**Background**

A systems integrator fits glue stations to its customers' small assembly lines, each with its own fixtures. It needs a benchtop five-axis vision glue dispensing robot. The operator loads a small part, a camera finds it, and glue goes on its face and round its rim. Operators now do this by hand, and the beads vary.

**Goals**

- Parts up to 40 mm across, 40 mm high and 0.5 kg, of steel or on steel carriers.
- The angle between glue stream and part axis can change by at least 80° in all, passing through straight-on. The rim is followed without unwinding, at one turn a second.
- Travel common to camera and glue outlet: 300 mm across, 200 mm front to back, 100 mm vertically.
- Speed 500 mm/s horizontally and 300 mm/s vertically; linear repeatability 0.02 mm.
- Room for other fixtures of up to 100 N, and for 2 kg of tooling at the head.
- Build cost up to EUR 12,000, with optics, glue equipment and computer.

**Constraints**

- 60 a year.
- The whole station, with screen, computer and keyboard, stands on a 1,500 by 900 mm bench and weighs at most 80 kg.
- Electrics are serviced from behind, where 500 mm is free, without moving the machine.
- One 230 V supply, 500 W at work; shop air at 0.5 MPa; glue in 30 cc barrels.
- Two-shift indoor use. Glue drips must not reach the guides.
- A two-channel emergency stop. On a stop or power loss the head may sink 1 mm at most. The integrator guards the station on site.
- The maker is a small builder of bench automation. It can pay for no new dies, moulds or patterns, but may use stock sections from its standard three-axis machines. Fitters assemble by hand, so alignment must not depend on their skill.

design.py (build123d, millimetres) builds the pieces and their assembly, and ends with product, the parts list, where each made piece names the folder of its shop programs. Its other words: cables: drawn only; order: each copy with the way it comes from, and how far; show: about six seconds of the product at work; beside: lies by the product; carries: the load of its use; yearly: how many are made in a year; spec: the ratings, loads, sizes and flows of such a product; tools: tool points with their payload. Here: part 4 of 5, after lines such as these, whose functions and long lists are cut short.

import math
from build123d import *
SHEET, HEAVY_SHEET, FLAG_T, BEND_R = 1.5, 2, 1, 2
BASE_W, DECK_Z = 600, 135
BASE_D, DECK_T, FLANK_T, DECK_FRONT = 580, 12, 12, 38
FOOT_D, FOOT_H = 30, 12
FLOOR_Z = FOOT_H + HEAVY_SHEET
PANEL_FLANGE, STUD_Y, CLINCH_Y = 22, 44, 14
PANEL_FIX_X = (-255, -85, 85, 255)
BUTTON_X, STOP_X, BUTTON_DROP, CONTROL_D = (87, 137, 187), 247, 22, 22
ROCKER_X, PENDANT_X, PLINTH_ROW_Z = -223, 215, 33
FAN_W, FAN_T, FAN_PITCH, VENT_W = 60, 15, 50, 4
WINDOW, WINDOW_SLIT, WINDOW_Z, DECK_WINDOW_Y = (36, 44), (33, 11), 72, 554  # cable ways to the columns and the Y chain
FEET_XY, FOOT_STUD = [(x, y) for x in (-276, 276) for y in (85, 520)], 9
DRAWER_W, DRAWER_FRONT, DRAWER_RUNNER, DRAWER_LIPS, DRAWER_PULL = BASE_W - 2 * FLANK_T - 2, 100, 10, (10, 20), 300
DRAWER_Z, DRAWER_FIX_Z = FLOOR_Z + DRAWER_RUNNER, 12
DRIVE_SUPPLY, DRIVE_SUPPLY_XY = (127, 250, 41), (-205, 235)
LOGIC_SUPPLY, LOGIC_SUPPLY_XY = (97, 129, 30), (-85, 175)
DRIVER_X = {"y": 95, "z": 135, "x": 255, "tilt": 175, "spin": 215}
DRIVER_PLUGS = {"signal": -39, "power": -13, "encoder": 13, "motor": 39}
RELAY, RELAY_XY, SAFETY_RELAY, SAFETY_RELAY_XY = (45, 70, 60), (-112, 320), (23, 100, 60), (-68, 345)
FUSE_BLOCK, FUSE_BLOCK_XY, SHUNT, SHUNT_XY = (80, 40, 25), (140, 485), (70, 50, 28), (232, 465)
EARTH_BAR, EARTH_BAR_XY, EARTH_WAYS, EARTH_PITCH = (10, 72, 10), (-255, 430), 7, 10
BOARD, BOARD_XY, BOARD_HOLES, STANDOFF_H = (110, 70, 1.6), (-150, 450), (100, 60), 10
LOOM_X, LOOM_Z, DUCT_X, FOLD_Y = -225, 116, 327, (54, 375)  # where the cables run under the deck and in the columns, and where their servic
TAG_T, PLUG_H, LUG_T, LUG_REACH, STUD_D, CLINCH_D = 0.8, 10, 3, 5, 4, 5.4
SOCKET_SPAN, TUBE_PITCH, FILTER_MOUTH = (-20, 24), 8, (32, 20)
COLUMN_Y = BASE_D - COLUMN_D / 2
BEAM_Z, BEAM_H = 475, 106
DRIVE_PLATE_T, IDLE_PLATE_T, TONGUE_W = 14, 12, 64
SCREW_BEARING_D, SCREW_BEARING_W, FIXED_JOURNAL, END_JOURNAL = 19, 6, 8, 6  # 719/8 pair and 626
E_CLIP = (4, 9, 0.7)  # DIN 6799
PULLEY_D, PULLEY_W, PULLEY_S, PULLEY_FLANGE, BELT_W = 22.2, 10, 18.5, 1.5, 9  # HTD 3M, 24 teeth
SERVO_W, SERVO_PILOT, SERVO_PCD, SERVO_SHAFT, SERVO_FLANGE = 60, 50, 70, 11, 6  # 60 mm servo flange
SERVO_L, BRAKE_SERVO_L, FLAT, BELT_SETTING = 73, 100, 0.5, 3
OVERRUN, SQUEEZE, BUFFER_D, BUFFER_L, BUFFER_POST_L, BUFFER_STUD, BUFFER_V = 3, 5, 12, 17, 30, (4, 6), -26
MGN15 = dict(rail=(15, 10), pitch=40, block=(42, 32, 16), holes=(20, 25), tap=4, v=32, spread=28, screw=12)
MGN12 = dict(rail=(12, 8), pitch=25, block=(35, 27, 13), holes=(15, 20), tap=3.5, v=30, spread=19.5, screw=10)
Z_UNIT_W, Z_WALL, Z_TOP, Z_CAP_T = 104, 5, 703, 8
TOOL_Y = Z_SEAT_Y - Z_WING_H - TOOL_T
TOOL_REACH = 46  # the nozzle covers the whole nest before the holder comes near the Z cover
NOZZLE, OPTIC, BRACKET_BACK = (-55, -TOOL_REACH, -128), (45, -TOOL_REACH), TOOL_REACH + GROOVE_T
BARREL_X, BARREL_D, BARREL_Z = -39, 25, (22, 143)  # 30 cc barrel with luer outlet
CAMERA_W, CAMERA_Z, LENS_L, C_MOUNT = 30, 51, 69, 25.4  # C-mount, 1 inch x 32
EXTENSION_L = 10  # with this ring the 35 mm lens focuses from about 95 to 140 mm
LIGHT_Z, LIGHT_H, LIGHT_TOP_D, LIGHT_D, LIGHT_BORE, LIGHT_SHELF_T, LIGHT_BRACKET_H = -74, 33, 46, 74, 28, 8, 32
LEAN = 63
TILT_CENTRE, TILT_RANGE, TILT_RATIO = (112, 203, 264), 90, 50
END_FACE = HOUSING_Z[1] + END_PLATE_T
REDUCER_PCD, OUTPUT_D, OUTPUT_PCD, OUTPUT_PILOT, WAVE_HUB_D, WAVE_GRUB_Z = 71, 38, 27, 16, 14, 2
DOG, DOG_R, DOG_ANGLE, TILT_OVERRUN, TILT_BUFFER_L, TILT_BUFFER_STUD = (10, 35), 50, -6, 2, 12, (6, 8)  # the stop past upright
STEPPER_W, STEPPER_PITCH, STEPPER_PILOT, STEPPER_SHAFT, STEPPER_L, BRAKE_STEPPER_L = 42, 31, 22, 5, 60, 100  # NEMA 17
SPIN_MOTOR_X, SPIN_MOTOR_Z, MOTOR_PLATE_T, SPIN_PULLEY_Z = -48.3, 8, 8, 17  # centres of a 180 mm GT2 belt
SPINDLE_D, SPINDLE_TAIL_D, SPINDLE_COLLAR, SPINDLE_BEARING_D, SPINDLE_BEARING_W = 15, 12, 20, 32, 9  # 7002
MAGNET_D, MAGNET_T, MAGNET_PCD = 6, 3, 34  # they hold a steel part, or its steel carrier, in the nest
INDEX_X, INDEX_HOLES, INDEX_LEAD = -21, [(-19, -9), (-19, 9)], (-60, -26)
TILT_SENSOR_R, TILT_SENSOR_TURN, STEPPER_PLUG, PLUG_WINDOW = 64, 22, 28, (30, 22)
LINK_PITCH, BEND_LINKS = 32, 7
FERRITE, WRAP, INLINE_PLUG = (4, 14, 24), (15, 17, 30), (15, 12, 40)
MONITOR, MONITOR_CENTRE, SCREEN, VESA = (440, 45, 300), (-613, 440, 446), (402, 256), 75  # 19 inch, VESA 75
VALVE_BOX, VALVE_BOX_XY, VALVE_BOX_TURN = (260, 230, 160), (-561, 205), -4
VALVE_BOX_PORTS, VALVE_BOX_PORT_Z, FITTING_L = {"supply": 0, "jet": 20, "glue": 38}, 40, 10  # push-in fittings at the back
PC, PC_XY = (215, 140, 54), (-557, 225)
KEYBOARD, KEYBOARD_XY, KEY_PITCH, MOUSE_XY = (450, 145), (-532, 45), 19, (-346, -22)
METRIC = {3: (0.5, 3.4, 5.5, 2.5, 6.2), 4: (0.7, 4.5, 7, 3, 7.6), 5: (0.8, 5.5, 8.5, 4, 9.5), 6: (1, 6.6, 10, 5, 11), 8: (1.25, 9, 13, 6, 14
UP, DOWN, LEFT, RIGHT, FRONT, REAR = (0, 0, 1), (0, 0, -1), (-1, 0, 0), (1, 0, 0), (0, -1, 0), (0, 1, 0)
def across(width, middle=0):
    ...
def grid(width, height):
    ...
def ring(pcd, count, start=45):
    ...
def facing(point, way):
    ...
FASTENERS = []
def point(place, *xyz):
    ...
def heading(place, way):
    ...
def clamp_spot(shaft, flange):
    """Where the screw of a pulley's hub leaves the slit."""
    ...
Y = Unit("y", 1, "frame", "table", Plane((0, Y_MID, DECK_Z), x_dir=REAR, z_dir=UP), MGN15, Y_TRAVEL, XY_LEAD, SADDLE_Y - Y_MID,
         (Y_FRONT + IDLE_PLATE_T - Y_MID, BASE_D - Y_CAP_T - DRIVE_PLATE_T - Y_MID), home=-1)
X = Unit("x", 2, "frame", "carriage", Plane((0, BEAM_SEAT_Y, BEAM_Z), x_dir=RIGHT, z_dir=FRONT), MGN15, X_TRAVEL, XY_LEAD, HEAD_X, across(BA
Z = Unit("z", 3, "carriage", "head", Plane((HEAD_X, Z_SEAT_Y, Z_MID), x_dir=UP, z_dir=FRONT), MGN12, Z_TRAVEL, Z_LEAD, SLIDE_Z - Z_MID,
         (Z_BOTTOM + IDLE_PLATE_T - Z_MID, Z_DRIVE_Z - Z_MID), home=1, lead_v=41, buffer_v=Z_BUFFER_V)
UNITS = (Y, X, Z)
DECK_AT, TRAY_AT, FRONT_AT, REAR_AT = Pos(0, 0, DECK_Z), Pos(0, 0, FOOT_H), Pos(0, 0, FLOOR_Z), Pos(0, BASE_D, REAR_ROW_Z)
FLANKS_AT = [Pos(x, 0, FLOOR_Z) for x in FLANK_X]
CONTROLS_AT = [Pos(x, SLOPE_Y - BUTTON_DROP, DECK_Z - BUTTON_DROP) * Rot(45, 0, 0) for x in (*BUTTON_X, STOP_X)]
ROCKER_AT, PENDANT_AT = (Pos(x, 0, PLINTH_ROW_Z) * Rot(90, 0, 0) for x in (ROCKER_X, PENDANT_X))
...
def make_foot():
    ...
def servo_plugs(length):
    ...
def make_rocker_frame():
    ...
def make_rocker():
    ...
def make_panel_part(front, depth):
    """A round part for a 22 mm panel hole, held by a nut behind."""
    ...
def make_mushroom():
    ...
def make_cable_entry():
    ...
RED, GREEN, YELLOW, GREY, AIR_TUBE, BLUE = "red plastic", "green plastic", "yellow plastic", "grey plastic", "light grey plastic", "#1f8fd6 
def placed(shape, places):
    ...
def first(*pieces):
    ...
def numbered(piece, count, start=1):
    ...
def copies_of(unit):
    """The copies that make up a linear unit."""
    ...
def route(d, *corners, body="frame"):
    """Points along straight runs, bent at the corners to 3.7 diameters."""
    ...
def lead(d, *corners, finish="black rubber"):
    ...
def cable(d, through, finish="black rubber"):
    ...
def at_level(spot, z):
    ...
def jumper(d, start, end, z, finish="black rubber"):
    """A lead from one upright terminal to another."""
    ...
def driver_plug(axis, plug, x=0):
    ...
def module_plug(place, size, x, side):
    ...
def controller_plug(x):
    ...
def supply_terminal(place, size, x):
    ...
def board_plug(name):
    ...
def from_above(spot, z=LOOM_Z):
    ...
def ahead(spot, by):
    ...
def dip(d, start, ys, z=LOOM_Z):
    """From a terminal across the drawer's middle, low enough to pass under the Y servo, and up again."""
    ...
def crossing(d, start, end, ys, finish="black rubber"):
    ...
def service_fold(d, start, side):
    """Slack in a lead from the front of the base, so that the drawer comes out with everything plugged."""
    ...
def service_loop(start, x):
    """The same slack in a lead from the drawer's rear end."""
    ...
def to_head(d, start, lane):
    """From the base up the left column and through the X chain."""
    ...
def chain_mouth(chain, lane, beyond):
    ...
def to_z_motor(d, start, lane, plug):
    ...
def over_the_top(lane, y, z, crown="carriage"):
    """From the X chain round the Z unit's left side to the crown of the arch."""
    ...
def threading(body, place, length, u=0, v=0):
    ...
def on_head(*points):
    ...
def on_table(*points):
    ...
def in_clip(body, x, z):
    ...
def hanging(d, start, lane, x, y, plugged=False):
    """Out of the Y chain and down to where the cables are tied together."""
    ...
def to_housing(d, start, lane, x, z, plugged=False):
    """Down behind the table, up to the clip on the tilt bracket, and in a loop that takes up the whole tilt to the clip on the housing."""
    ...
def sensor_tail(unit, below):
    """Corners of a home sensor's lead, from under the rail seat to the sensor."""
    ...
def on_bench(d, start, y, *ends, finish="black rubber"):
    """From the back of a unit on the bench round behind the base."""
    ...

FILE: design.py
def power_leads():
    """Mains, earth, both supply rails and the stop circuit."""
    mains, logic = (lambda x: supply_terminal(DRIVE_SUPPLY_AT, DRIVE_SUPPLY, x)), (lambda x: supply_terminal(LOGIC_SUPPLY_AT, LOGIC_SUPPLY, x))
    contactor = lambda x, side: module_plug(RELAY_AT, RELAY, x, side)
    safety = lambda x, side: module_plug(SAFETY_RELAY_AT, SAFETY_RELAY, x, side)
    fuse = lambda x, side: module_plug(FUSE_BLOCK_AT, FUSE_BLOCK, x, side)
    tray_earth, front_earth, rear_earth, deck_earth = (point(at, 8, 0, 7) for at in EARTHS_AT.values())
    bar = [point(EARTH_BAR_AT, 0, (k - EARTH_WAYS // 2) * EARTH_PITCH, EARTH_BAR[2] + 2) for k in range(EARTH_WAYS)]
    rocker_in, rocker_out = (point(ROCKER_AT, x, 0, -24) for x in (-8, 8))
    inlet, inlet_earth = (point(INLET_AT, x, 8, -30) for x in (-12, 8))
    to_rocker = service_fold(5, (rocker_in[0], FOLD_Y[0], PLINTH_ROW_Z), 1)
    cables = [
        lead(5, rocker_in, *to_rocker, at_level(to_rocker[-1], 82), (inlet[0], 480, 82), ahead(inlet, 30), inlet),
        lead(5, rocker_out, ahead(rocker_out, -20), *service_fold(5, at_level(ahead(rocker_out, -20), 76), 1), *from_above(mains(-45), 76)[::-1]),
        jumper(5, mains(-33), logic(-33), 76), jumper(2.5, bar[0], logic(-20), 69, GREEN), jumper(2.5, bar[1], mains(-20), 72, GREEN),
        *(lead(2.5, *from_above(tag, z), *service_fold(2.5, (tag[0], FOLD_Y[0], z), 1), *from_above(way, z)[::-1], finish=GREEN) for tag, way, z in ((tray_earth, bar[2], 87), (front_earth, bar[3], 90))),
        lead(2.5, deck_earth, *service_loop(at_level(deck_earth, 104), deck_earth[0] + 30), *from_above(bar[4], 104)[::-1], finish=GREEN),
        *(lead(2.5, tag, ahead(tag, 20), at_level(way, tag[2]), way, finish=GREEN) for tag, way in ((rear_earth, bar[5]), (inlet_earth, bar[6]))),
        jumper(4, logic(30), board_plug("supply"), 102, RED), jumper(5, fuse(30, -1), module_plug(SHUNT_AT, SHUNT, 0, -1), 82, RED),
        jumper(4, safety(-5, 1), contactor(14, 1), 110, YELLOW), jumper(4, safety(5, 1), board_plug("safety"), 110, YELLOW)]
    for k, finish in enumerate((RED, "black rubber")):
        cables += [jumper(4.5, mains(35 + 12 * k), contactor(12 * k - 12, -1), 112, finish), crossing(4.5, contactor(12 * k - 12, 1), fuse(12 * k - 32, 1), (440 - 8 * k,) * 2, finish)]
    for k, axis in enumerate(sorted(DRIVER_X, key=DRIVER_X.get)):
        cables.append(jumper(5, fuse(12 * k - 30, -1), driver_plug(axis, "power"), 111, RED))
    for k, (at, depth, x) in enumerate(((CONTROLS_AT[2], 30, 0), (CONTROLS_AT[3], 40, -5), (CONTROLS_AT[3], 40, 5))):  # reset button, and the stop's two channels
        turn, end = point(at, x, 0, -62 - 6 * k), safety(5 * k - 5, -1)
        cables.append(lead(3, point(at, x, 0, -depth), turn, *service_fold(3, (end[0], *turn[1:]), -1)[1:], *from_above(end, 108)[::-1], finish=YELLOW))
    return cables


def signal_leads():
    """Between the controller, the board, the drivers and the two panels."""
    lan, _, valve = (point(at, 0, 0, SOCKET_SPAN[0]) for at in SOCKETS_AT)
    pendant, y_tail = service_fold(4, (PENDANT_X, FOLD_Y[0], PLINTH_ROW_Z), -1), sensor_tail(Y, 36)
    return [
        crossing(4, board_plug("signals"), controller_plug(-66), (450, 270), GREY),
        lead(2.5, *from_above(board_plug("fan"), 44), (60, 525, 44), point(FAN_AT, 0, 0, FAN_T + 20), point(FAN_AT, 0, 0, FAN_T)),
        lead(5, *from_above(controller_plug(-90), 90), (62, 262, 90), (62, 262, 44), (20, 470, 44), (lan[0], 490, 44), ahead(lan, 30), lan, finish=GREY),
        lead(4, point(PENDANT_AT, 0, 0, -12), *pendant, at_level(pendant[-1], 92), *from_above(controller_plug(36), 92)[::-1], finish=GREY),
        *(lead(3, point(at, 0, 0, -30), *service_fold(3, point(at, 0, 0, -50 - 6 * k), -1), *from_above(controller_plug(32 * k - 28), 88)[::-1]) for k, at in enumerate(CONTROLS_AT[:2])),
        lead(2.5, *y_tail[:0:-1], *service_fold(2.5, y_tail[0], -1), *from_above(controller_plug(-58), y_tail[0][2])[::-1]),
        *(jumper(4, controller_plug(x * 0.8 - 120), driver_plug(axis, "signal"), 108, GREY) for axis, x in DRIVER_X.items()),
        *(crossing(2.5, board_plug(f"{axis} brake"), driver_plug(axis, "motor", 4), (y, y)) for axis, y in (("z", 412), ("tilt", 418))),
        lead(3, *from_above(board_plug("valve"), valve[2]), (valve[0] + 5, 500, valve[2]), (valve[0] + 5, *valve[1:]))]


def axis_leads():
    """To the motors of the five axes, the sensors of all but Y, and to camera, light and valve."""
    _, camera, valve = (point(at, 0, 0, SOCKET_SPAN[0]) for at in SOCKETS_AT)
    x_tail, z_tail, z_turn = sensor_tail(X, 44), sensor_tail(Z, 21), chain_mouth(X_CHAIN, 6.7, 16)
    wrapped = lambda u, v: threading("head", WRAP_AT, WRAP[2], u, v)
    cables = [
        lead(2.5, *dip(2.5, controller_plug(-80), (246, 246)), (LOOM_X, 516, 102), (-270, 517, WINDOW_Z - 3), (5 - DUCT_X, 517, WINDOW_Z - 3), (5 - DUCT_X, 517, 300), (8 - DUCT_X, x_tail[0][1], 400),
             (8 - DUCT_X, x_tail[0][1], BEAM_Z - 38), at_level(x_tail[0], BEAM_Z - 38), *x_tail),
        *(to_z_motor(d, dip(d, driver_plug("z", plug), (y, y)), lane, plug) for d, plug, y, lane in ((6, "motor", 372, 16.5), (5, "encoder", 346, 10.8))),
        cable(2.5, to_head(2.5, dip(2.5, controller_plug(-74), (252, 252)), 6.7)
              + route(2.5, chain_mouth(X_CHAIN, 6.7, 0), z_turn, at_level(z_turn, z_tail[0][2]), (z_turn[0] + 6, *z_tail[0][1:]), *z_tail, body="carriage")),
        cable(5, to_head(5, service_loop(camera, LOOM_X), 2.5) + over_the_top(2.5, 404, Z_TOP + 32, "head") + wrapped(0, -3) + on_head(((*OPTIC, CAMERA_Z + CAMERA_W + 34), DOWN))),
        cable(3, to_head(3, [board_plug("light"), *service_loop(at_level(board_plug("light"), LOOM_Z), LOOM_X)], -2) + over_the_top(-2, 398, Z_TOP + 28, "head") + wrapped(-3.5, 1)
              + on_head(((52, -36, 180), (0.6, -0.1, -1)), ((108, -40, 83), (0.3, 0, -1)), ((120, -46, -50), DOWN), ((OPTIC[0] + LIGHT_D / 2, OPTIC[1], LIGHT_Z - LIGHT_H + 3), LEFT))),
        cable(4, to_head(4, service_loop(valve, LOOM_X), -6) + over_the_top(-6, 408, Z_TOP + 26, "head") + wrapped(3, 2.5)
              + on_head(((34, -22, 190), (0, 0, -1)), ((17, -22, 85), (-0.3, 0, -1)), ((-4, -38, 8), (-0.3, -0.2, -1)), ((NOZZLE[0] + 36, NOZZLE[1], NOZZLE[2] + 110), (-1, 0, -0.5))), "white plastic")]
    for d, plug in ((6, "motor"), (5, "encoder")):
        x, z = servo_plugs(SERVO_L)[plug]
        y_end, x_end = point(Y.motor, x, -SERVO_W / 2 - 14, z), point(X.motor, x, -SERVO_W / 2 - 8, z + 6)
        cables += [lead(d, *from_above(driver_plug("y", plug)), (DRIVER_X["tilt"], 415, LOOM_Z), (DRIVER_X["tilt"], *y_end[1:]), y_end),
                   lead(d, *from_above(driver_plug("x", plug)), (DRIVER_X["x"], 450, LOOM_Z), (262, COLUMN_Y + x, WINDOW_Z), (DUCT_X, COLUMN_Y + x, WINDOW_Z), (DUCT_X, COLUMN_Y + x, 200), (DUCT_X, *x_end[1:]), x_end)]
    for d, plug, lane, x in ((5, "motor", 15, 5), (4, "encoder", 9, -5)):
        end = point(TILT_MOTOR_AT, x, -STEPPER_W / 2 - 9, STEPPER_PLUG - BRAKE_STEPPER_L)
        cables.append(cable(d, hanging(d, from_above(driver_plug("tilt", plug)), lane, x / 2, 7)
                            + on_table(((200, 328 + x, 166), (-1, 0.5, -0.6)), ((154, 348 + x, 154), (-1, 0.4, 0)), (at_level(end, 198), UP), (end, UP))))
    tilt_sensor = [(point(TILT_SENSOR_AT, x, 0, 11), heading(TILT_SENSOR_AT, LEFT)) for x in (30, 3)]
    round_motor = [*((x, y, SPIN_PLUG_Z + 7.5) for x, y in ((SPIN_MOTOR_X, 46.6), (SPIN_MOTOR_X, 24.5), (-22, 24.5), (-22, -29), (INDEX_LEAD[0], -29))), (*INDEX_LEAD, 62), (*INDEX_LEAD, END_FACE + 11)]
    cables += [
        cable(2.5, hanging(2.5, from_above(controller_plug(88)), 3, -2, -4)
              + on_table(((218, 302, 188), (-1, 0, -0.6)), ((178, 302, 162), (-1, 0, -0.4)), ((163, 302, 182), (0.3, 0, 1)), ((181, 284, 212), (0.1, -1, 0.2)), *tilt_sensor)),
        cable(2.5, to_housing(2.5, from_above(controller_plug(92)), -3, 0, 2.6)
              + route(2.5, in_clip("cradle", 0, 2.6)[0][1], *(point(CRADLE, *p) for p in round_motor), point(INDEX_AT, -26, 0, 9), body="cradle")[2:])]
    for plug, lane, x in (("motor", -9, 2.2), ("encoder", -15, -2.2)):
        end = ["cradle", point(CRADLE, SPIN_MOTOR_X + x, STEPPER_W / 2 + 7, SPIN_PLUG_Z), FRONT]
        cables.append(cable(4, to_housing(4, from_above(driver_plug("spin", plug)), lane, x, -0.7, plugged=plug == "encoder") + [end]))
    return cables


def air_tubes():
    """Shop air through the filter to the valve controller, and its two regulated outlets through the rear panel to valve and barrel."""
    mouth, level = FILTER_MOUTH
    fitting = lambda side, beyond: point(AIR_AT, side * (mouth + beyond), 0, level)
    port = {name: point(VALVE_BOX_AT, x, VALVE_BOX[1] + FITTING_L, VALVE_BOX_PORT_Z) for name, x in VALVE_BOX_PORTS.items()}
    (glue_in, glue_out), (jet_in, jet_out) = ([point(AIR_SOCKET_AT, x, 0, z) for z in SOCKET_SPAN] for x in across(TUBE_PITCH))
    regulator = point(REGULATOR_AT, 0, 0, -SHEET - 9)
    return [
        lead(6, point(AIR_PLUG_AT, 0, 0, 0), point(AIR_PLUG_AT, 0, 0, -90), fitting(1, 30), fitting(1, -FITTING_L), finish=AIR_TUBE),
        on_bench(6, port["supply"], 637, (-70, 637, 8), fitting(-1, 30), fitting(-1, -FITTING_L), finish=AIR_TUBE),
        *(on_bench(d, port[name], y, (end[0] - 60, y, 8), (end[0], y, end[2]), end, finish=finish)
          for d, name, y, end, finish in ((6, "jet", 629, jet_out, AIR_TUBE), (4, "glue", 621, glue_out, BLUE))),
        cable(6, to_head(6, service_loop(jet_in, LOOM_X), -11.5) + over_the_top(-11.5, 440, Z_TOP + 26)
              + on_head(((91, -10, 172), DOWN), ((52, -9, 110), (-1, 0, -0.6)), ((10, -9, 50), DOWN), ((8, -30, -10), (0, -0.4, -1)), ((NOZZLE[0] + 49, NOZZLE[1], NOZZLE[2] + 74), DOWN)), AIR_TUBE),
        lead(4, *service_loop(glue_in, LOOM_X - 10), (LOOM_X - 10, 522, WINDOW_Z - 3), (-DUCT_X - 5, 522, WINDOW_Z - 3), (-DUCT_X - 5, 522, 140), at_level(regulator, 300),
             at_level(regulator, regulator[2] - 6), finish=BLUE),
        cable(4, to_head(4, [at_level(regulator, regulator[2] + 6)], -17) + over_the_top(-17, 432, Z_TOP + 15)
              + on_head(((79, -18, 160), DOWN), ((36, -24, 107), (-1, 0, -0.35)), ((-66, -42, 84), (-1, 0, -0.25)), ((NOZZLE[0] + BARREL_X, NOZZLE[1], NOZZLE[2] + BARREL_Z[1] + 22), DOWN)), BLUE)]


def bench_leads():
    """PC to controller and camera, valve controller to valve, and the PC's monitor, keyboard and mouse; PC and valve controller have their own mains plugs."""
    pc_rear, cables = lambda x: point(PC_AT, x, PC[1], 16), []
    for d, start, at in ((6, point(VALVE_BOX_AT, -65, VALVE_BOX[1], 50), MAINS_PLUG_AT), (3.5, pc_rear(-45), ADAPTER_AT)):
        end = point(at, 0, 0, 15)
        cables.append(lead(d, start, (start[0], 470, start[2]), ahead(end, 35), end))
    for k, (at, start) in enumerate(zip(SOCKETS_AT, (pc_rear(70), pc_rear(50), point(VALVE_BOX_AT, 60, VALVE_BOX[1], 60)))):
        end, y = point(at, 0, 0, SOCKET_SPAN[1]), 661 - 8 * k
        cables.append(on_bench(5, start, y, (end[0] - 60, y, 8), (end[0], y, end[2]), end))
    for d, x in MONITOR_LEADS.items():
        start = point(MONITOR_AT, x, 30, 40 - MONITOR[2] / 2)
        end = pc_rear(start[0] - PC_XY[0])
        cables.append(lead(d, start, at_level(start, end[2]), end))
    keys, mouse = point(KEYBOARD_AT, 135, KEYBOARD[1], 8), point(MOUSE_AT, 0, 53, 6)
    for start, x in (([keys, ahead(keys, -40)], 30), ([mouse, (mouse[0] + 3, 40, 6), (-303.5, 40, 3), (-303.5, 230, 3)], 15)):
        end = pc_rear(x)
        cables.append(lead(2.5, *start, (-375, 330, 40), (-395, 455, 20), (end[0], 455, end[2]), end))
    return cables


def put(copies, way, travel):
    return {"put": [copies] if isinstance(copies, str) else list(copies), "from": way, "travel": travel}


def drive_in(*sets):
    return [put(s.copies, s.way, s.length + 12) for s in sets]


def group(name, steps, way, travel):
    return [{"group": name, "steps": steps}, put(f"@{name}", way, travel)]

def guide_steps(unit, pins):
    c, up, nut_end = copies_of(unit), heading(unit.frame, UP), heading(unit.carriage, RIGHT)
    carriage = [{"put": [c["carriage"]]}, *drive_in(pins),  # pressed to half their length into the bare carriage, with an anvil under the wing
                put([c["screw"], c["nut"]], nut_end, unit.drive_s - unit.idle_s),
                *drive_in(unit.nut_screws),  # left slack until the bearings are in, then tightened with the carriage run up near the plate that the flange faces
                put(c["flag"], unit.flag_screws.way, 20), *drive_in(unit.flag_screws), put([c["end_inner"], c["end_outer"]], heading(unit.frame, LEFT), 20), put(c["clip"], up, 12)]
    return [put(c["rails"], up, 30), *drive_in(unit.rail_screws), put(c["blocks"], heading(unit.frame, RIGHT), unit.rail_l),
            put([c["sensor"], c["bush"]], up, 30), *drive_in(unit.sensor_screws), *group(f"{unit.name} carriage", carriage, up, 50), *drive_in(unit.block_screws)]


def end_plate_steps(unit, end):
    """The idle (0) or the drive (1) end plate with its buffer; the drive end takes the servo, with its pulley already clamped on."""
    c, out, inward = copies_of(unit), heading(unit.frame, RIGHT), heading(unit.buffer_seats[end], UP)
    steps = [{"put": [c["drive_plate" if end else "idle_plate"]]}, *[put(c["post"], inward, 20)] * (end == unit.home_end), put(c["buffers"][end], inward, 20)]
    servo = [{"put": [c["servo"], c["rotor"]]}, put(c["motor_pulley"], out, 30), *drive_in(unit.motor_clamp)]
    return steps + [*group(f"{unit.name} servo", servo, inward, 45), *drive_in(unit.motor_screws)] * end


def belt_steps(unit):
    c, out = copies_of(unit), heading(unit.frame, RIGHT)
    return [*(put(rings, out, 50) for rings in zip(c["inner"], c["outer"])), put(c["locknut"], out, 40), put(c["retainer"], out, 40), *drive_in(unit.retainer_screws),
            put(c["screw_pulley"], out, 40), *drive_in(unit.screw_clamp),
            {"put": [c["belt"]], "in_place": "wound"}]  # the belt is laid round the motor's pulley, slid onto the screw's, and tensioned by the servo in its slots


def chain_steps(chain):
    return [put(chain.copies[0], UP, 30), *drive_in(chain.fixed_screws),
            *({"put": [link], "in_place": "threaded"} for link in chain.copies[1:-1])]  # the links snap onto each other's pins


def earth_steps(piece):
    """A toothed washer and a tag, under a nut on a stud of their own or, on the deck, under a screw; each seat is masked from the paint."""
    n, at = list(EARTHS_AT).index(piece) + 1, EARTHS_AT[piece]
    tag = [put(f"{part}-{n}", heading(at, UP), 20) for part in ("Toothed washer", "Earth tag")]
    return tag + drive_in(earth_screw) if piece == "Deck" else [put(f"Earth stud-{n}", heading(at, DOWN), 20), *tag, put(f"Nut M4-{n}", heading(at, UP), 20)]


def assembly_order():
    out, axis, slope = heading(CRADLE, UP), heading(CRADLE, DOWN), heading(CONTROLS_AT[0], UP)
    front_panel = [{"put": first("Front panel")}, put(numbered("Panel stud", 4), UP, 30), put(numbered("Clinch nut", 4), UP, 8), *earth_steps("Front panel"),
                   put(first("Rocker switch", "Rocker"), FRONT, 40), put("Pendant socket-1", REAR, 30), *drive_in(pendant_screws)]
    rear_panel = [{"put": first("Rear panel")}, *earth_steps("Rear panel"), put("Mains inlet-1", REAR, 50), put(numbered("Panel socket", 3) + first("Air filter regulator", "Air socket"), REAR, 30),
                  put(numbered("Panel nut", 5, 5), FRONT, 30), put("Fan-1", FRONT, 20), *drive_in(fan_screws), put(numbered("Fan nut", 4), FRONT, 20)]
    tray = [{"put": first("Floor tray")}, *earth_steps("Floor tray"), put(numbered("Foot", 4), DOWN, 20), put(numbered("Nut M8", 4), UP, 20)]
    drawer = [{"put": first("Electrics drawer")}, put(numbered("Standoff", 4) + LUG_NUTS, DOWN, 20), put(LIP_NUTS, FRONT, 10),
              put(first("Drive supply", "Logic supply"), UP, 20), *drive_in(drive_supply_screws, logic_supply_screws),
              put(first("Motion controller", "Stop relay", "Safety relay", "Fuse block", "Shunt regulator", "Earth bar") + numbered("Servo driver", 3) + numbered("Stepper driver", 2), UP, 20),
              *drive_in(lug_screws), put("Interface board-1", UP, 20), *drive_in(board_screws), *group("rear panel", rear_panel, REAR, 60), *drive_in(drawer_screws)]
    beam = [{"put": first("Beam")}, *drive_in(*beam_dowels.values()), *guide_steps(X, z_body_dowels), put("Chain tray-1", UP, 40), *drive_in(chain_tray_screws)]
    bridge = [*drive_in(*column_dowels.values()), *group("left column", end_plate_steps(X, 0), LEFT, 60), *drive_in(column_bolts[-1]),  # each piece goes sideways onto its dowels
              *group("beam", beam, RIGHT, 60), *drive_in(beam_screws[-1]), *group("right column", end_plate_steps(X, 1), RIGHT, 150), *drive_in(beam_screws[1], column_bolts[1]),
              *belt_steps(X), put("X cover-1", FRONT, 40), *drive_in(x_cover_screws), put("Beam hatch-1", REAR, 20), *drive_in(hatch_screws)]
    spindle = [{"put": first("Spindle seat")}, *(put([f"Spindle bearing inner ring-{k}", f"Spindle bearing outer ring-{k}"], out, 30) for k in (1, 2)),
               put("End plate-1", out, 20), *drive_in(seat_screws), put("Spindle-1", out, 60), put("Spindle locknut-1", axis, 30), put("Spindle pulley-1", axis, 30), *drive_in(big_pulley_grub),
               *group("hub", [{"put": first("Hub")}, put("Index flag-1", axis, 10), *drive_in(index_flag_screws)], out, 40), *drive_in(hub_grub),
               put("Index sensor-1", heading(CRADLE, LEFT), 20), *drive_in(index_screws)]
    spin_motor = [{"put": first("Spin motor plate")}, put(first("Spin motor", "Spin rotor"), axis, 30), *drive_in(spin_motor_screws), put("Spin motor pulley-1", out, 30), *drive_in(small_pulley_grub)]
    tilt = [put(first("Tilt motor", "Tilt rotor"), REAR, 40), *drive_in(tilt_motor_screws), put("Wave generator-1", FRONT, 30), *drive_in(wave_grub),
            put(first("Reducer case", "Reducer output"), FRONT, 30), *drive_in(reducer_screws), put(["Home sensor-4", "Tilt buffer-1"], FRONT, 40), *drive_in(tilt_sensor_screws),
            *group("tilt plate", [{"put": first("Tilt plate")}, put(["Home flag-4", "Tilt dog-1"], REAR, 20), *drive_in(tilt_flag_screws), *group("spindle head", spindle, out, 60), *drive_in(end_plate_screws),
                                  *group("spin drive", spin_motor, FRONT, 80), {"put": first("Spin belt"), "in_place": "wound"},  # an endless belt, laid on with the motor slid inward
                                  *drive_in(motor_plate_screws), put("Cable clip-2", REAR, 20), *drive_in(p_clip_screws["cradle"])], FRONT, 30), *drive_in(output_screws),
            put("Cable clip-1", REAR, 20), *drive_in(p_clip_screws["table"]), put("Housing cover-1", FRONT, 90), *drive_in(*housing_screws)]
    fixture = [{"put": first("Fixture plate")}, put("Tilt stop-1", UP, 20), *drive_in(stop_screws), put("Stop pad-1", heading(CRADLE, RIGHT), 10),
               put("Tilt bracket-1", UP, 20), *drive_in(tilt_foot_dowels, tilt_foot_screws)]
    tooling = [*group("valve bracket", [{"put": first("Valve bracket")}, put("Barrel clip-1", UP, 10), *drive_in(clip_screws)], FRONT, 30), *drive_in(valve_bracket_screws),
               put(first("Jet valve", "Valve adjuster", "Valve knob", "Valve fluid box"), FRONT, 50), *drive_in(valve_screws), put("Valve plug-1", UP, 10),
               put(first("Glue barrel", "Barrel piston", "Barrel cap"), UP, 90),
               *group("light", [{"put": first("Light bracket")}, put("Ring light-1", DOWN, 10), *drive_in(light_screws)], FRONT, 30), *drive_in(light_bracket_screws),
               *group("camera", [{"put": first("Camera bracket")}, put(first("Camera", "Camera plug"), FRONT, 10), *drive_in(camera_screws),
                                 put("Extension ring-1", DOWN, 30), put("Lens-1", DOWN, 30)], FRONT, 30), *drive_in(camera_bracket_screws)]
    return [
        {"put": first("Deck")}, *group("front panel", front_panel, UP, 130), put(numbered("Nut M4", 4, 4), DOWN, 20), *earth_steps("Deck"),
        put(numbered("Push button", 3) + first("Stop switch", "Stop mushroom"), slope, 50), put(numbered("Panel nut", 4), heading(CONTROLS_AT[0], DOWN), 45),
        put("Flank-1", LEFT, 30), put("Flank-2", RIGHT, 30), *drive_in(*deck_dowels.values(), deck_screws),
        put(numbered("Y sill", 2), UP, 20), *drive_in(sill_screws), *guide_steps(Y, table_dowels), *group("y drive end", end_plate_steps(Y, 1), REAR, 150), *group("y idle end", end_plate_steps(Y, 0), FRONT, 60),
        *drive_in(y_drive_dowels, y_front_dowels, y_drive_screws), *belt_steps(Y),
        put("Y cover-1", UP, 30), put("Y belt cap-1", REAR, 30), *drive_in(y_front_screws, y_rear_screws),
        *group("pinned table", [{"put": first("Table")}, *drive_in(fixture_dowels)], UP, 20), *drive_in(table_screws),
        *(put(f"Cable entry-{k}", heading(at, UP), 18) for k, at in enumerate(ENTRIES_AT, 1)), *group("floor", tray, DOWN, 30), *drive_in(tray_screws, plinth_screws), *bridge,
        put("Z body-1", FRONT, 20), *drive_in(z_body_screws), *guide_steps(Z, tool_dowels), *group("z drive end", end_plate_steps(Z, 1), UP, 150), *group("z idle end", end_plate_steps(Z, 0), DOWN, 40),
        *drive_in(z_drive_dowels, z_foot_dowels, z_drive_screws, z_foot_screws), *belt_steps(Z),
        put("Z hood-1", REAR, 80), *drive_in(*hood_screws.values()),
        *group("z cap", [{"put": first("X chain bracket")}, put(X_CHAIN.copies[-1], DOWN, 10), *drive_in(X_CHAIN.moving_screws), put("Z cap-1", UP, 10), *drive_in(x_bracket_screws)], UP, 40),
        *drive_in(z_cap_screws), put("Z cover-1", FRONT, 20), *drive_in(z_cover_screws), put("Tool plate-1", FRONT, 20), *drive_in(tool_screws), *tooling,
        *group("fixture", fixture, UP, 40), *drive_in(fixture_screws), *tilt, put("Holder flange-1", out, 20), put("Work holder-1", out, 20), *drive_in(holder_screws),
        put(numbered("Nest magnet", 4), out, 10),
        *group("y chain bracket", [{"put": first("Y chain bracket")}, put(Y_CHAIN.copies[-1], DOWN, 10), *drive_in(Y_CHAIN.moving_screws)], RIGHT, 30), *drive_in(y_bracket_screws),
        *chain_steps(Y_CHAIN), *chain_steps(X_CHAIN), *group("electrics", drawer, REAR, BASE_D - DRAWER_FRONT + 10), *drive_in(rear_screws, rear_top_screws),
        *group("left cover", [{"put": first("Left column cover")}, put("Barrel regulator-1", LEFT, 20), put("Regulator nut-1", RIGHT, 20)], LEFT, 30),
        put("Right column cover-1", RIGHT, 20), *drive_in(*column_cover_screws.values()),
        *group("monitor bracket", [{"put": first("Arm plate")}, put("Arm shelf-1", LEFT, 10), *drive_in(shelf_screws)], LEFT, 20), *drive_in(arm_plate_screws),
        put(first("Monitor lower arm", "Monitor arm cap", "Monitor arm elbow", "Monitor upper arm"), UP, 30), *drive_in(arm_screw),
        *group("monitor", [{"put": first("VESA plate")}, put(first("Monitor", "Monitor screen"), FRONT, 30), *drive_in(vesa_screws)], FRONT, 30),
        put(BENCH[:4], LEFT, 100), put(first("Mini PC", "PC button") + numbered("Antenna", 2), UP, 10), put(BENCH[4:6], FRONT, 40), put(BENCH[8:], REAR, 40), put(BENCH[6:8], FRONT, 40),
        {"put": first("Cable wrap"), "in_place": "wound"}, put("Inline plug-1", REAR, 30), put("Ferrite-1", REAR, 30)]


def working_cycle():
    """The table takes the part in and the camera finds it upright. The valve lays a bead on its face, an arc with it tilted to the right, and a bead round its leaning rim."""
    middle, top = TOOL_Y - TOOL_REACH - TILT_CENTRE[1], Z.range[1]
    moves = [({"x": middle, "y": middle, "z": top, "tilt": 36}, 0.4), ({"x": 251, "tilt": LEAN}, 0.3), ({"z": 68}, 0.2), ({"x": 333, "z": 62}, 0.2), ({"spin": 360}, 1), ({"z": 80}, 0.1),
             ({"x": 381, "tilt": 85}, 0.3), ({"z": 60}, 0.1), ({"spin": 450}, 0.3), ({"z": top}, 0.2), ({"x": 247, "tilt": 0}, 1), ({"z": 12}, 0.3), ({"spin": 90}, 1),
             ({"z": 50}, 0.2), ({"x": middle, "spin": 0}, 0.3), ({"x": 0, "y": 0, "z": 0}, 0.4)]
    now, show = dict.fromkeys(("x", "y", "z", "tilt", "spin"), 0), []
    for goal, seconds in moves:
        goal = {**now, **goal}
        marks = {round((mark - now[a]) / (goal[a] - now[a]), 9) for a in "xy" if goal[a] != now[a] for mark in range(0, BASE_W, LINK_PITCH // 2)}
        shares = [0, *sorted(m for m in marks if 0 < m < 1), 1]
        for before, share in zip(shares, shares[1:]):
            pose = {a: round(now[a] + share * (goal[a] - now[a]), 4) for a in now}
            show.append({"move": {**pose, **X_CHAIN.rolled(pose["x"]), **Y_CHAIN.rolled(pose["y"])}, "seconds": seconds * (share - before), "steady": len(shares) > 2})
        now = goal
    return show


# ---------------------------------------------------------------- parts list

ALLOY, PROFILE, STEEL_SHEET, STRONG_SHEET, ACETAL = "aluminium 6061-T6", "aluminium 6063-T6", "steel DC01", "structural steel S355", "acetal (POM)"
PAINT, ANODISED, BLACK = "#d8d9dd paint", "anodised aluminium", "black plastic"
BENCH = first("Valve controller", "Controller display") + numbered("Pressure knob", 2) + first("Keyboard", "Mouse", "Mains plug", "PC adapter", "Air plug", "Socket strip")
LIP_NUTS, LUG_NUTS = numbered("Clinch nut", 4, 5), numbered("Clinch nut", len(LUGS_XY), 9)


def made(material, finish, *pieces):
    return {piece: {"folder": piece.lower().replace(" ", "_"), "material": material, "finish": finish} for piece in pieces}


def bought(name, finish, material, grams=None, threads=None):
    return {key: value for key, value in dict(bought=name, finish=finish, material=material, grams=grams, threads=threads).items() if value}


def thread(d, start, end, male=False, pitch=None):
    return {"male": male, "d": d, "pitch": pitch or METRIC[d][0], "from": start, "to": end}


def threads_at(d, spots, span, **kind):
    return [thread(d, (*xy, span[0]), (*xy, span[1]), **kind) for xy in spots]


def threads_for(screws, place, depth):
    return [thread(screws.d, point(face, 0, 0, 0), point(face, 0, 0, -depth)) for face in screws.seen_from(place)]

def parts_list():
    centre = [(0, 0)]
    panel_thread = threads_at(CONTROL_D, centre, (0, -12), male=True, pitch=1)
    stepper_holes = threads_at(3, grid(STEPPER_PITCH, STEPPER_PITCH), (0, -5))
    block_holes = lambda guide: threads_at(3, grid(*guide["holes"]), (guide["block"][2], guide["block"][2] - guide["tap"]))
    grub_hole = lambda d, outside, inside, z: [thread(d, (0, -outside / 2, z), (0, -inside / 2, z))]
    clamp_hole = lambda x, y, z: [thread(3, (x, y, z), (x, y + 7, z))]
    servo_holes, c_mount = threads_at(5, ring(SERVO_PCD, 4), (0, -SERVO_FLANGE)), lambda span, male: threads_at(C_MOUNT, centre, span, male=male, pitch=25.4 / 32)
    stud = lambda d, length: threads_at(d, centre, (0, -length), male=True)
    guide15, guide12 = "linear guide MGN15C, preloaded, with wipers", "linear guide MGN12C, preloaded, with wipers"
    screw10, screw5 = "ball screw SFU1210 C5 with nut, ends machined", "ball screw SFU1205 C5 with nut, ends machined"
    servo = "servo motor 60 mm 48 V 200 W 0.64 N m, 3000 rpm rated and 4000 at most, with encoder"
    z_servo = f"{servo} and power-off brake"
    tilt_motor, spin_motor = "stepper motor NEMA 17 0.5 N m with encoder and power-off brake", "stepper motor NEMA 17 0.4 N m with encoder"
    reducer, chain = "strain wave reducer size 17, 50:1, with cross roller bearing", "cable chain 15 x 40, pitch 32, R70, end links with strain relief"
    valve, barrel, camera = "pneumatic jet valve 24 V 5 W with heated nozzle", "glue barrel 30 cc with piston and air cap", "industrial camera 5 MP, C-mount, with lead"
    stop, rocker = "emergency stop switch 22 mm, 2 NC", "rocker switch KCD4 250 V 16 A, two poles"
    arm, monitor, pc = "gas spring monitor arm, VESA 75", "monitor 19 inch 12 V 20 W", "fanless mini PC 12 V 30 W"  # the arm's friction joints stand as set
    valve_box = "jet valve controller with two air regulators, pressure display and normally venting outlets"
    pieces = {
        **made(ALLOY, PAINT, "Deck", "Flank", "Left column", "Right column", "Y front plate", "Y drive plate", "Y belt cap", "Z cap", "Z foot plate", "Arm plate", "Arm shelf"),
        **made(PROFILE, PAINT, "Beam", "Y cover", "Z body"),
        **made(STEEL_SHEET, PAINT, "Front panel", "Rear panel", "Left column cover", "Right column cover", "Beam hatch", "X cover", "Z cover", "Z hood", "Chain tray"),
        **made(STEEL_SHEET, "#c3c4c9 paint", "Housing cover"), **made(STEEL_SHEET, "zinc steel", "Home flag", "Index flag"), **made("aluminium 5052-H32", PAINT, "Floor tray"),
        **made("aluminium 5052-H32", "aluminium", "Electrics drawer"),
        **made(STRONG_SHEET, PAINT, "Y chain bracket"), **made(STRONG_SHEET, "dark grey paint", "X chain bracket"), **made(STRONG_SHEET, "zinc steel", "Bearing retainer"),
        **made(ALLOY, ANODISED, "Y sill", "Y saddle", "Table", "X carriage", "Z drive plate", "Z slide", "Tool plate", "Valve bracket", "Camera bracket", "Light bracket",
               "Fixture plate", "Tilt stop", "Tilt bracket", "Tilt plate", "End plate", "Spin motor plate", "Spindle seat", "Hub"),
        **made(ALLOY, "black anodised", "Work holder"), **made(ACETAL, "white plastic", "Holder flange", "Barrel clip"),
        **made("stainless steel 303", "stainless steel", "Spindle"), **made("FR4", "green plastic", "Interface board"),
        "Y rail": bought(guide15, "steel", "steel"), "X rail": bought(guide15, "steel", "steel"), "Guide block": bought(guide15, "steel", "steel", 59, block_holes(MGN15)),
        "Z rail": bought(guide12, "steel", "steel"), "Z guide block": bought(guide12, "steel", "steel", 34, block_holes(MGN12)),
        **{f"{axis} ball screw": bought(name, "steel", "steel", None, threads_at(FIXED_JOURNAL, centre, (PULLEY_S, DRIVE_PLATE_T - 2), male=True, pitch=1))
           for axis, name in (("Y", screw10), ("X", screw10), ("Z", screw5))},
        "Ball nut": bought(screw10, "steel", "steel"), "Z ball nut": bought(screw5, "steel", "steel"),
        "Screw locknut": bought("bearing locknut M8 x 1", "blackened steel", "steel", None, threads_at(FIXED_JOURNAL, centre, (0, 4), pitch=1)),
        **{f"{where} bearing {side} ring": bought(name, "steel", "steel") for side in ("inner", "outer")
           for where, name in (("Fixed", "angular contact ball bearing 719/8, 8 x 19 x 6, matched back to back"), ("End", "BEARING 626"),
                               ("Spindle", "sealed angular contact ball bearing 7002, 15 x 32 x 9, matched back to back"))},
        "Servo motor": bought(servo, "black paint", "aluminium", 650, servo_holes), "Servo rotor": bought(servo, "steel", "steel", 180),
        "Z servo motor": bought(z_servo, "black paint", "aluminium", 950, servo_holes), "Z servo rotor": bought(z_servo, "steel", "steel", 200),
        "Screw pulley": bought("timing pulley HTD 3M, 24 teeth, clamp hub, bore 6", "aluminium", "aluminium", None, clamp_hole(*clamp_spot(END_JOURNAL, 0))),
        "Motor pulley": bought("timing pulley HTD 3M, 24 teeth, flanged, clamp hub, bore 11", "aluminium", "aluminium", None, clamp_hole(*clamp_spot(SERVO_SHAFT, PULLEY_FLANGE))),
        "Drive belt": bought("timing belt HTD 192-3M-9", "black rubber", "rubber"), "Spin belt": bought("timing belt GT2 180 x 6", "black rubber", "rubber"),
        "Spindle pulley": bought("timing pulley GT2, 60 teeth, bore 12", "aluminium", "aluminium", None, grub_hole(3, SPINDLE_TAIL_D + 11, SPINDLE_TAIL_D, 3)),
        "Spin motor pulley": bought("timing pulley GT2, 20 teeth, bore 5", "aluminium", "aluminium", None, grub_hole(3, STEPPER_SHAFT + 11, STEPPER_SHAFT, 3)),
        "Buffer": bought("polyurethane buffer 12 x 17, 90 Shore A, with M4 stud", "black rubber", "rubber", 5, stud(*BUFFER_STUD)),
        "Buffer post": bought("hexagon spacer M4 x 30, 10 across flats, male and female", "zinc steel", "steel", None,
                              stud(*BUFFER_STUD) + threads_at(BUFFER_STUD[0], centre, (BUFFER_POST_L, BUFFER_POST_L - BUFFER_STUD[1] - 2))),
        "Tilt buffer": bought("stop pin 12 x 12 with polyurethane sleeve and M6 stud", "black rubber", "steel", 8, stud(*TILT_BUFFER_STUD)),
        "Tilt dog": {"bought": f"ISO2338 {DOG[0]}x{DOG[1]}", "finish": "stainless steel"},
        "Stop pad": bought("self-adhesive polyurethane buffer strip 12 x 2", "light grey plastic", "rubber"),
        "Home sensor": bought("slotted optical sensor 24 V, 5 mm gap", BLACK, "PBT", 8), "Index sensor": bought("slotted optical sensor 24 V, 5 mm gap, flat type", BLACK, "PBT", 8),
        "Tilt motor": bought(tilt_motor, "black paint", "aluminium", 480, stepper_holes), "Tilt rotor": bought(tilt_motor, "steel", "steel", 100),
        "Spin motor": bought(spin_motor, "black paint", "aluminium", 270, stepper_holes), "Spin rotor": bought(spin_motor, "steel", "steel", 90),
        "Reducer case": bought(reducer, "blackened steel", "steel", 400), "Wave generator": bought(reducer, "steel", "steel", 80, grub_hole(3, -WAVE_HUB_D, -STEPPER_SHAFT, WAVE_GRUB_Z)),
        "Reducer output": bought(reducer, "steel", "steel", 180, threads_at(5, ring(OUTPUT_PCD, 6, 0), (0, -8))),
        "Spindle locknut": bought("bearing locknut KM2", "steel", "steel", None, threads_at(SPINDLE_D, centre, (0, 5), pitch=1)),
        **{piece: bought(chain, BLACK, "PA6") for piece in ("Chain link", "Chain end")},
        "Jet valve": bought(valve, "black paint", "aluminium", 230), "Valve adjuster": bought(valve, "stainless steel", "stainless steel", 45),
        "Valve knob": bought(valve, "black paint", "aluminium", 5), "Valve fluid box": bought(valve, "stainless steel", "stainless steel", 35),
        "Valve plug": bought(valve, BLACK, "PA6"),
        "Glue barrel": bought(barrel, "#ececf0 plastic", "PP"), "Barrel piston": bought(barrel, "white plastic", "HDPE"), "Barrel cap": bought(barrel, "#12854a plastic", "PP"),
        "Camera": bought(camera, "#35588c paint", "aluminium", 65, threads_for(camera_screws, CAMERA_AT, 4.5) + c_mount((0, 3), False)),
        "Camera plug": bought(camera, BLACK, "PVC"),
        "Extension ring": bought("C-mount extension ring 10 mm", "black paint", "aluminium", None, c_mount((0, 2.5), True) + c_mount((-EXTENSION_L, 4 - EXTENSION_L), False)),
        "Lens": bought("C-mount lens 35 mm", "black paint", "aluminium", 110, c_mount((-EXTENSION_L, 2.5 - EXTENSION_L), True)),
        "Ring light": bought("LED dome ring light 24 V 3 W", "black paint", "aluminium", 110, threads_for(light_screws, LIGHT_AT, 7)),
        "Drive supply": bought("enclosed power supply 230 V to 48 V 1200 W, 25 A and 50 A for 5 s", "aluminium", "aluminium", 1500, threads_for(drive_supply_screws, DRIVE_SUPPLY_AT, 5)),
        "Logic supply": bought("enclosed power supply 230 V to 24 V 100 W", "aluminium", "aluminium", 340, threads_for(logic_supply_screws, LOGIC_SUPPLY_AT, 5)),
        "Servo driver": bought("servo driver 48 V, 10 A, 30 A peak", "dark grey paint", "aluminium", 280),
        "Stepper driver": bought("closed-loop stepper driver 48 V, 3 A", "black paint", "aluminium", 230),
        "Motion controller": bought("five-axis motion controller 24 V 6 W, Ethernet, isolated I/O", "light grey paint", "steel", 600),
        "Stop relay": bought("safety contactor 60 V DC 63 A, two poles and mirror contact, coil 24 V", "yellow plastic", "PA6", 250),
        "Safety relay": bought("emergency stop relay 24 V 2 W, two channels with cross-fault detection, monitored reset and feedback loop", "yellow plastic", "PA6", 160),
        "Fuse block": bought("fuse block 58 V DC, six ways with return bar, four 10 A and two 4 A fuses", BLACK, "PA6", 90),
        "Shunt regulator": bought("shunt regulator 54 V with 50 W braking resistor", "aluminium", "aluminium", 140),
        "Earth bar": bought("earth terminal bar, 7 ways", "brass", "brass"),
        "Ferrite": bought("ferrite sleeve 14 x 24, moulded on its lead", BLACK, "PVC", 12), "Cable wrap": bought("spiral cable wrap 15 mm", "white plastic", "HDPE"),
        "Inline plug": bought("keyed in-line plug and socket, 6 pins", "dark grey plastic", "PA6"), "Lead bush": bought("push-in cable grommet for a 7 mm hole", "black rubber", "rubber"),
        "Fan": bought("fan 60 x 15, 24 V 2 W", BLACK, "PBT", 40),
        "Mains inlet": bought("mains inlet IEC C14 with 10 A fuse and filter, snap-in", BLACK, "PA6", 60),
        "Rocker switch": bought(rocker, BLACK, "PA6", 12), "Rocker": bought(rocker, "#c0181e plastic", "PC", 2),
        "Push button": bought("metal push button 22 mm", "stainless steel", "stainless steel", 25, panel_thread),
        "Stop switch": bought(stop, "chrome", "stainless steel", 45, panel_thread), "Stop mushroom": bought(stop, "#b01426 paint", "aluminium", 15),
        "Panel socket": bought("round bulkhead socket 22 mm with keyed plug", "nickel", "brass", 35, panel_thread),
        "Panel nut": bought("panel nut M22 x 1", "nickel", "brass", None, threads_at(CONTROL_D, centre, (0, 3), pitch=1)),
        "Pendant socket": bought("D-sub socket, 9 pins", BLACK, "steel", 10, threads_for(pendant_screws, PENDANT_AT, 4.5)),
        "Air filter regulator": bought("air filter regulator with gauge, bulkhead type", "light grey paint", "aluminium", 220, panel_thread),
        "Air socket": bought("bulkhead tube coupling 22 mm, for 6 and 4 mm tube", "nickel", "brass", 45, panel_thread),
        "Air plug": bought("quick coupling plug for 6 mm air tube", "nickel", "brass"),
        "Barrel regulator": bought("miniature relieving air regulator, panel type", BLACK, "PBT", 30, threads_at(12, centre, (0, -15), male=True, pitch=1)),
        "Regulator nut": bought("panel nut M12 x 1", "nickel", "brass", None, threads_at(12, centre, (0, 3), pitch=1)),
        "Cable entry": bought("push-in cable grommet 36 x 44, slit", "black rubber", "rubber"), "Nest magnet": {"bought": f"MAGNET {MAGNET_D}x{MAGNET_T}"},
        "Toothed washer": bought("toothed lock washer M4", "zinc steel", "steel"), "Cable clip": bought("nylon P-clip 9 mm", BLACK, "PA6"),
        "Foot": bought("rubber foot 30 x 12 with M8 stud", "black rubber", "rubber", 20, threads_at(8, centre, (FOOT_H, FOOT_H + FOOT_STUD), male=True)),
        "Monitor lower arm": bought(arm, "#d5d7de paint", "aluminium", 550, threads_at(arm_screw.d, centre, (0, 16))), "Monitor arm elbow": bought(arm, "black paint", "aluminium", 400),
        "Monitor upper arm": bought(arm, "#d5d7de paint", "aluminium", 450), "Monitor arm cap": bought(arm, BLACK, "ABS"), "VESA plate": bought(arm, "black paint", "steel", 280),
        "Monitor": bought(monitor, BLACK, "ABS", 1900, threads_for(vesa_screws, MONITOR_AT, 8)), "Monitor screen": bought(monitor, "#eef3ff plastic", "acrylic", 300),
        "Valve controller": bought(valve_box, "#cfcfd2 paint", "steel", 3800), "Controller display": bought(valve_box, "#171b26 plastic", "acrylic", 40),
        "Pressure knob": bought(valve_box, "#b4b4b6 plastic", "ABS", 10),
        "Mini PC": bought(pc, "black paint", "aluminium", 1500), "PC button": bought(pc, "chrome", "steel", 3), "Antenna": bought(pc, BLACK, "ABS", 8),
        "Keyboard": bought("USB keyboard", BLACK, "ABS", 520), "Mouse": bought("USB mouse", BLACK, "ABS", 90),
        "Mains plug": bought("moulded mains plug 10 A with earth pin", BLACK, "PVC", 40), "PC adapter": bought("plug-in mains adapter 12 V 60 W, double insulated", BLACK, "PC", 180),
        "Socket strip": bought("three-way socket strip 10 A with lead and plug, and a lead for the machine's inlet", "white plastic", "PC", 350),
        "Panel stud": {"bought": "STUD M4x18"}, "Earth stud": {"bought": "STUD M4x12"}, "Earth tag": bought("ring terminal M4", "tin", "copper"),
        "Clinch nut": {"bought": "CLINCH M4"}, "Standoff": {"bought": f"STANDOFF M3x{STANDOFF_H}"}, "Nut M4": {"bought": "ISO4032 M4"}, "Nut M8": {"bought": "ISO4032 M8"},
        "Fan nut": {"bought": "ISO10511 M4"}, "E-clip": {"bought": f"DIN6799 {E_CLIP[0]}"}}
    for s in FASTENERS:  # set screws, bearing locknuts and the screws of guides, drives and moving links go in with threadlocker
        pieces[s.piece] = {"bought": {"Cap": "ISO4762 M", "Button": "ISO7380 M", "Set": "ISO4026 M", "Dowel": "ISO2338 "}[s.kind] + f"{s.d}x{s.length}", "finish": "stainless steel"}
    return pieces


def mechanism():
    """Bodies, joins, joints, loops, couples and drives."""
    hinge = lambda name, on, moves, place: {"name": name, "type": "hinge", "on": on, "moves": moves, "at": tuple(place.position), "axis": heading(place, UP)}
    bodies = {
        "frame": first("Deck"),
        "carriage": first("Z body", "Z cap", "Z cover", "Z hood", "X chain bracket"),
        "head": first("Tool plate", "Valve bracket", "Barrel clip", "Jet valve", "Valve plug", "Valve adjuster", "Valve knob", "Valve fluid box", "Glue barrel", "Barrel piston", "Barrel cap",
                      "Camera bracket", "Camera", "Camera plug", "Extension ring", "Lens", "Light bracket", "Ring light", "Cable wrap"),
        "table": first("Table", "Fixture plate", "Tilt stop", "Stop pad", "Tilt bracket", "Tilt buffer", "Tilt motor", "Reducer case", "Y chain bracket", "Cable clip", "Inline plug") + ["Home sensor-4"],
        "cradle": first("Reducer output", "Tilt plate", "Tilt dog", "End plate", "Housing cover", "Spindle seat", "Spin motor plate", "Spin motor", "Spin belt", "Index sensor")
        + numbered("Spindle bearing outer ring", 2) + ["Home flag-4", "Cable clip-2"],
        "spindle": first("Spindle", "Spindle locknut", "Spindle pulley", "Hub", "Index flag", "Holder flange", "Work holder") + numbered("Spindle bearing inner ring", 2)
        + numbered("Nest magnet", 4),
        "tilt rotor": first("Tilt rotor", "Wave generator"), "spin rotor": first("Spin rotor", "Spin motor pulley")}
    joins = [*([part, "Front panel-1", "press"] for part in numbered("Panel stud", 4) + numbered("Clinch nut", 4)),
             *([part, "Electrics drawer-1", "press"] for part in numbered("Standoff", 4) + LIP_NUTS + LUG_NUTS),
             *([stud, panel, "press"] for stud, panel in zip(numbered("Earth stud", 3), first(*EARTHS_AT))),
             *([entry, wall, "snap"] for entry, wall in zip(numbered("Cable entry", 3), numbered("Flank", 2) + first("Deck"))),
             *([magnet, "Work holder-1", "glue"] for magnet in numbered("Nest magnet", 4)),
             ["Rocker switch-1", "Front panel-1", "snap"], ["Mains inlet-1", "Rear panel-1", "snap"], ["Stop pad-1", "Tilt stop-1", "glue"], ["Tilt dog-1", "Tilt plate-1", "press"],
             ["Glue barrel-1", "Valve fluid box-1", "press"],  # a luer lock: its collar's thread draws the taper tight
             ["Mini PC-1", "Valve controller-1", "rests"]]
    for pins, holder in ((column_dowels[-1], "Flank-1"), (column_dowels[1], "Flank-2"), (table_dowels, "Y saddle-1"), (fixture_dowels, "Table-1"),
                         (z_body_dowels, "X carriage-1"), (tilt_foot_dowels, "Tilt bracket-1"), (deck_dowels[-1], "Flank-1"), (deck_dowels[1], "Flank-2"),
                         (beam_dowels[-1], "Beam-1"), (beam_dowels[1], "Beam-1"), (y_drive_dowels, "Y drive plate-1"), (y_front_dowels, "Y front plate-1"),
                         (z_drive_dowels, "Z body-1"), (z_foot_dowels, "Z foot plate-1"), (tool_dowels, "Z slide-1")):
        joins += [[pin, holder, "press"] for pin in pins.copies]
    joints, loops, couples, drives = [], [], [], []
    for unit in UNITS:
        c, name, screw, rotor = copies_of(unit), unit.name, f"{unit.name} screw", f"{unit.name} rotor"
        bodies[unit.on] += [*c["rails"], *c["buffers"], *c["outer"], *(c[k] for k in ("post", "sensor", "bush", "servo", "drive_plate", "idle_plate", "end_outer", "retainer", "belt"))]
        bodies[unit.moves] += [*c["blocks"], c["carriage"], c["nut"], c["flag"]]
        bodies[screw], bodies[rotor] = [c["screw"], *c["inner"], c["end_inner"], c["clip"], c["locknut"], c["screw_pulley"]], [c["rotor"], c["motor_pulley"]]
        joins += [[c["screw_pulley"], c["screw"], "clamp"], [c["motor_pulley"], c["rotor"], "clamp"], [c["bush"], {"y": "Deck-1", "x": "Beam-1", "z": "Z body-1"}[name], "press"]]
        joints += [{"name": name, "type": "slide", "on": unit.on, "moves": unit.moves, "at": tuple(unit.nut.position), "axis": heading(unit.frame, RIGHT), "range": unit.range},
                   hinge(screw, unit.on, screw, unit.drive), hinge(rotor, unit.on, rotor, unit.motor)]
        couples += [{"follows": screw, "drive": name, "ratio": -360 / unit.lead, "between": [c["screw"], c["nut"]], "unit": True},
                    {"follows": rotor, "drive": screw, "between": [c["motor_pulley"], c["screw_pulley"]], "belt": c["belt"]}]
        thrust = 0.64 * 0.85 * 2000 * math.pi / unit.lead  # 0.64 N m at 85 % efficiency; the driver limits the peak to twice that, which belt and bearings bear
        drives.append({"joint": name, "by": [c["servo"], c["rotor"]], "rated": round(thrust, -1), "peak": round(2 * thrust, -1), "speed": 300 if unit is Z else 500, "brake": unit is Z})
    joints += [{**hinge("tilt", "table", "cradle", facing(TILT_CENTRE, REAR)), "range": [0, TILT_RANGE]}, hinge("tilt rotor", "table", "tilt rotor", facing(TILT_MOTOR_AT.position, REAR)),
               hinge("spin", "cradle", "spindle", END_PLATE_AT), hinge("spin rotor", "cradle", "spin rotor", SPIN_MOTOR_AT)]
    couples += [{"follows": "tilt rotor", "drive": "tilt", "ratio": -TILT_RATIO, "between": first("Wave generator", "Reducer output"), "unit": True},
                {"follows": "spin rotor", "drive": "spin", "between": first("Spin motor pulley", "Spindle pulley"), "belt": "Spin belt-1"}]
    drives += [{"joint": "tilt", "by": first("Tilt motor", "Tilt rotor"), "rated": 12, "peak": 17, "speed": 90, "brake": True},
               {"joint": "spin", "by": first("Spin motor", "Spin rotor"), "rated": 0.8, "peak": 1.1, "speed": 360}]
    for chain in CHAINS:
        pins = [place * Rot(90, 0, 0) for place in chain.places]
        for link, body in zip(chain.copies, chain.bodies):
            bodies.setdefault(body, []).append(link)
        joins += [[chain.copies[k], chain.copies[k - 1], "linked"] for k in range(1, chain.lifts)]
        joints += [{**hinge(chain.bodies[k], chain.bodies[k - 1], chain.bodies[k], pins[k]), "slack": True} for k in range(chain.lifts, chain.last)]
        loops.append({"between": chain.bodies[-2:], "at": tuple(pins[-1].position), "axis": heading(pins[-1], UP)})
    for s in FASTENERS:
        bodies[s.body] += s.copies
    return {"bodies": bodies, "joins": joins, "joints": joints, "loops": loops, "couples": couples, "drives": drives}


if __name__ == "__main__":
    FLIP, BEHIND_PANEL = Rot(180, 0, 0), Pos(0, 0, -SHEET) * Rot(180, 0, 0)
    earths = list(EARTHS_AT.values())
    clinch_nuts = [*(Pos(x, CLINCH_Y, FLOOR_Z + SHEET) for x in PANEL_FIX_X), *(DRAWER_AT * facing((x, BASE_D - HEAVY_SHEET, DRAWER_FIX_Z), FRONT) for x in PANEL_FIX_X),
                   *(DRAWER_AT * Pos(*xy, -HEAVY_SHEET) * FLIP for xy in LUGS_XY)]
    driver_plugs = [(across(14), across(20, y)) for y in DRIVER_PLUGS.values()]
    edge_plugs = lambda size: [(across(size[0] - 8), across(12, y)) for y in across(size[1] - 16)]
    fixed_bearings, end_bearings = [at for u in UNITS for at in u.bearings], [u.idle * Pos(0, 0, -SCREW_BEARING_W) for u in UNITS]
    assembly = Compound(children=[
        DECK_AT * make_deck(),  # Deck-1
        *placed(make_flank(), FLANKS_AT),  # Flank
        FRONT_AT * make_front_panel(),  # Front panel-1
        REAR_AT * make_rear_panel(),  # Rear panel-1
        TRAY_AT * make_floor_tray(),  # Floor tray-1
        DRAWER_AT * make_electrics_drawer(),  # Electrics drawer-1
        *placed(make_foot(), [Pos(*xy) for xy in FEET_XY]),  # Foot
        *placed(make_nut(8, 13, 6.8), [Pos(*xy, FLOOR_Z) for xy in FEET_XY]),  # Nut M8
        *placed(make_stud(18), [Pos(x, STUD_Y, DECK_Z) * FLIP for x in PANEL_FIX_X]),  # Panel stud
        *placed(make_nut(4, 7, 3.2), [at * Pos(0, 0, 2 * TAG_T) for at in earths[:3]] + STUD_SEATS_AT),  # Nut M4
        *placed(make_clinch_nut(), clinch_nuts),  # Clinch nut
        *placed(make_stud(12), [at * Pos(0, 0, -sheet) for at, sheet in zip(earths, (HEAVY_SHEET, SHEET, SHEET))]),  # Earth stud
        *placed(make_ring(4.3, 8, TAG_T), earths),  # Toothed washer
        *placed(make_earth_tag(), [at * Pos(0, 0, TAG_T) for at in earths]),  # Earth tag
        *placed(make_cable_entry(), ENTRIES_AT),  # Cable entry
        *placed(make_panel_part([(26, 0), (25, 2), (19, 2.5), (18, 1), (17, 2), (0, 2.5)], 30), CONTROLS_AT[:3]),  # Push button
        CONTROLS_AT[3] * make_panel_part([(30, 0), (30, 4), (25, 6), (25, 9), (0, 9)], 40),  # Stop switch-1
        CONTROLS_AT[3] * make_mushroom(),  # Stop mushroom-1
        ROCKER_AT * make_rocker_frame(),  # Rocker switch-1
        ROCKER_AT * make_rocker(),  # Rocker-1
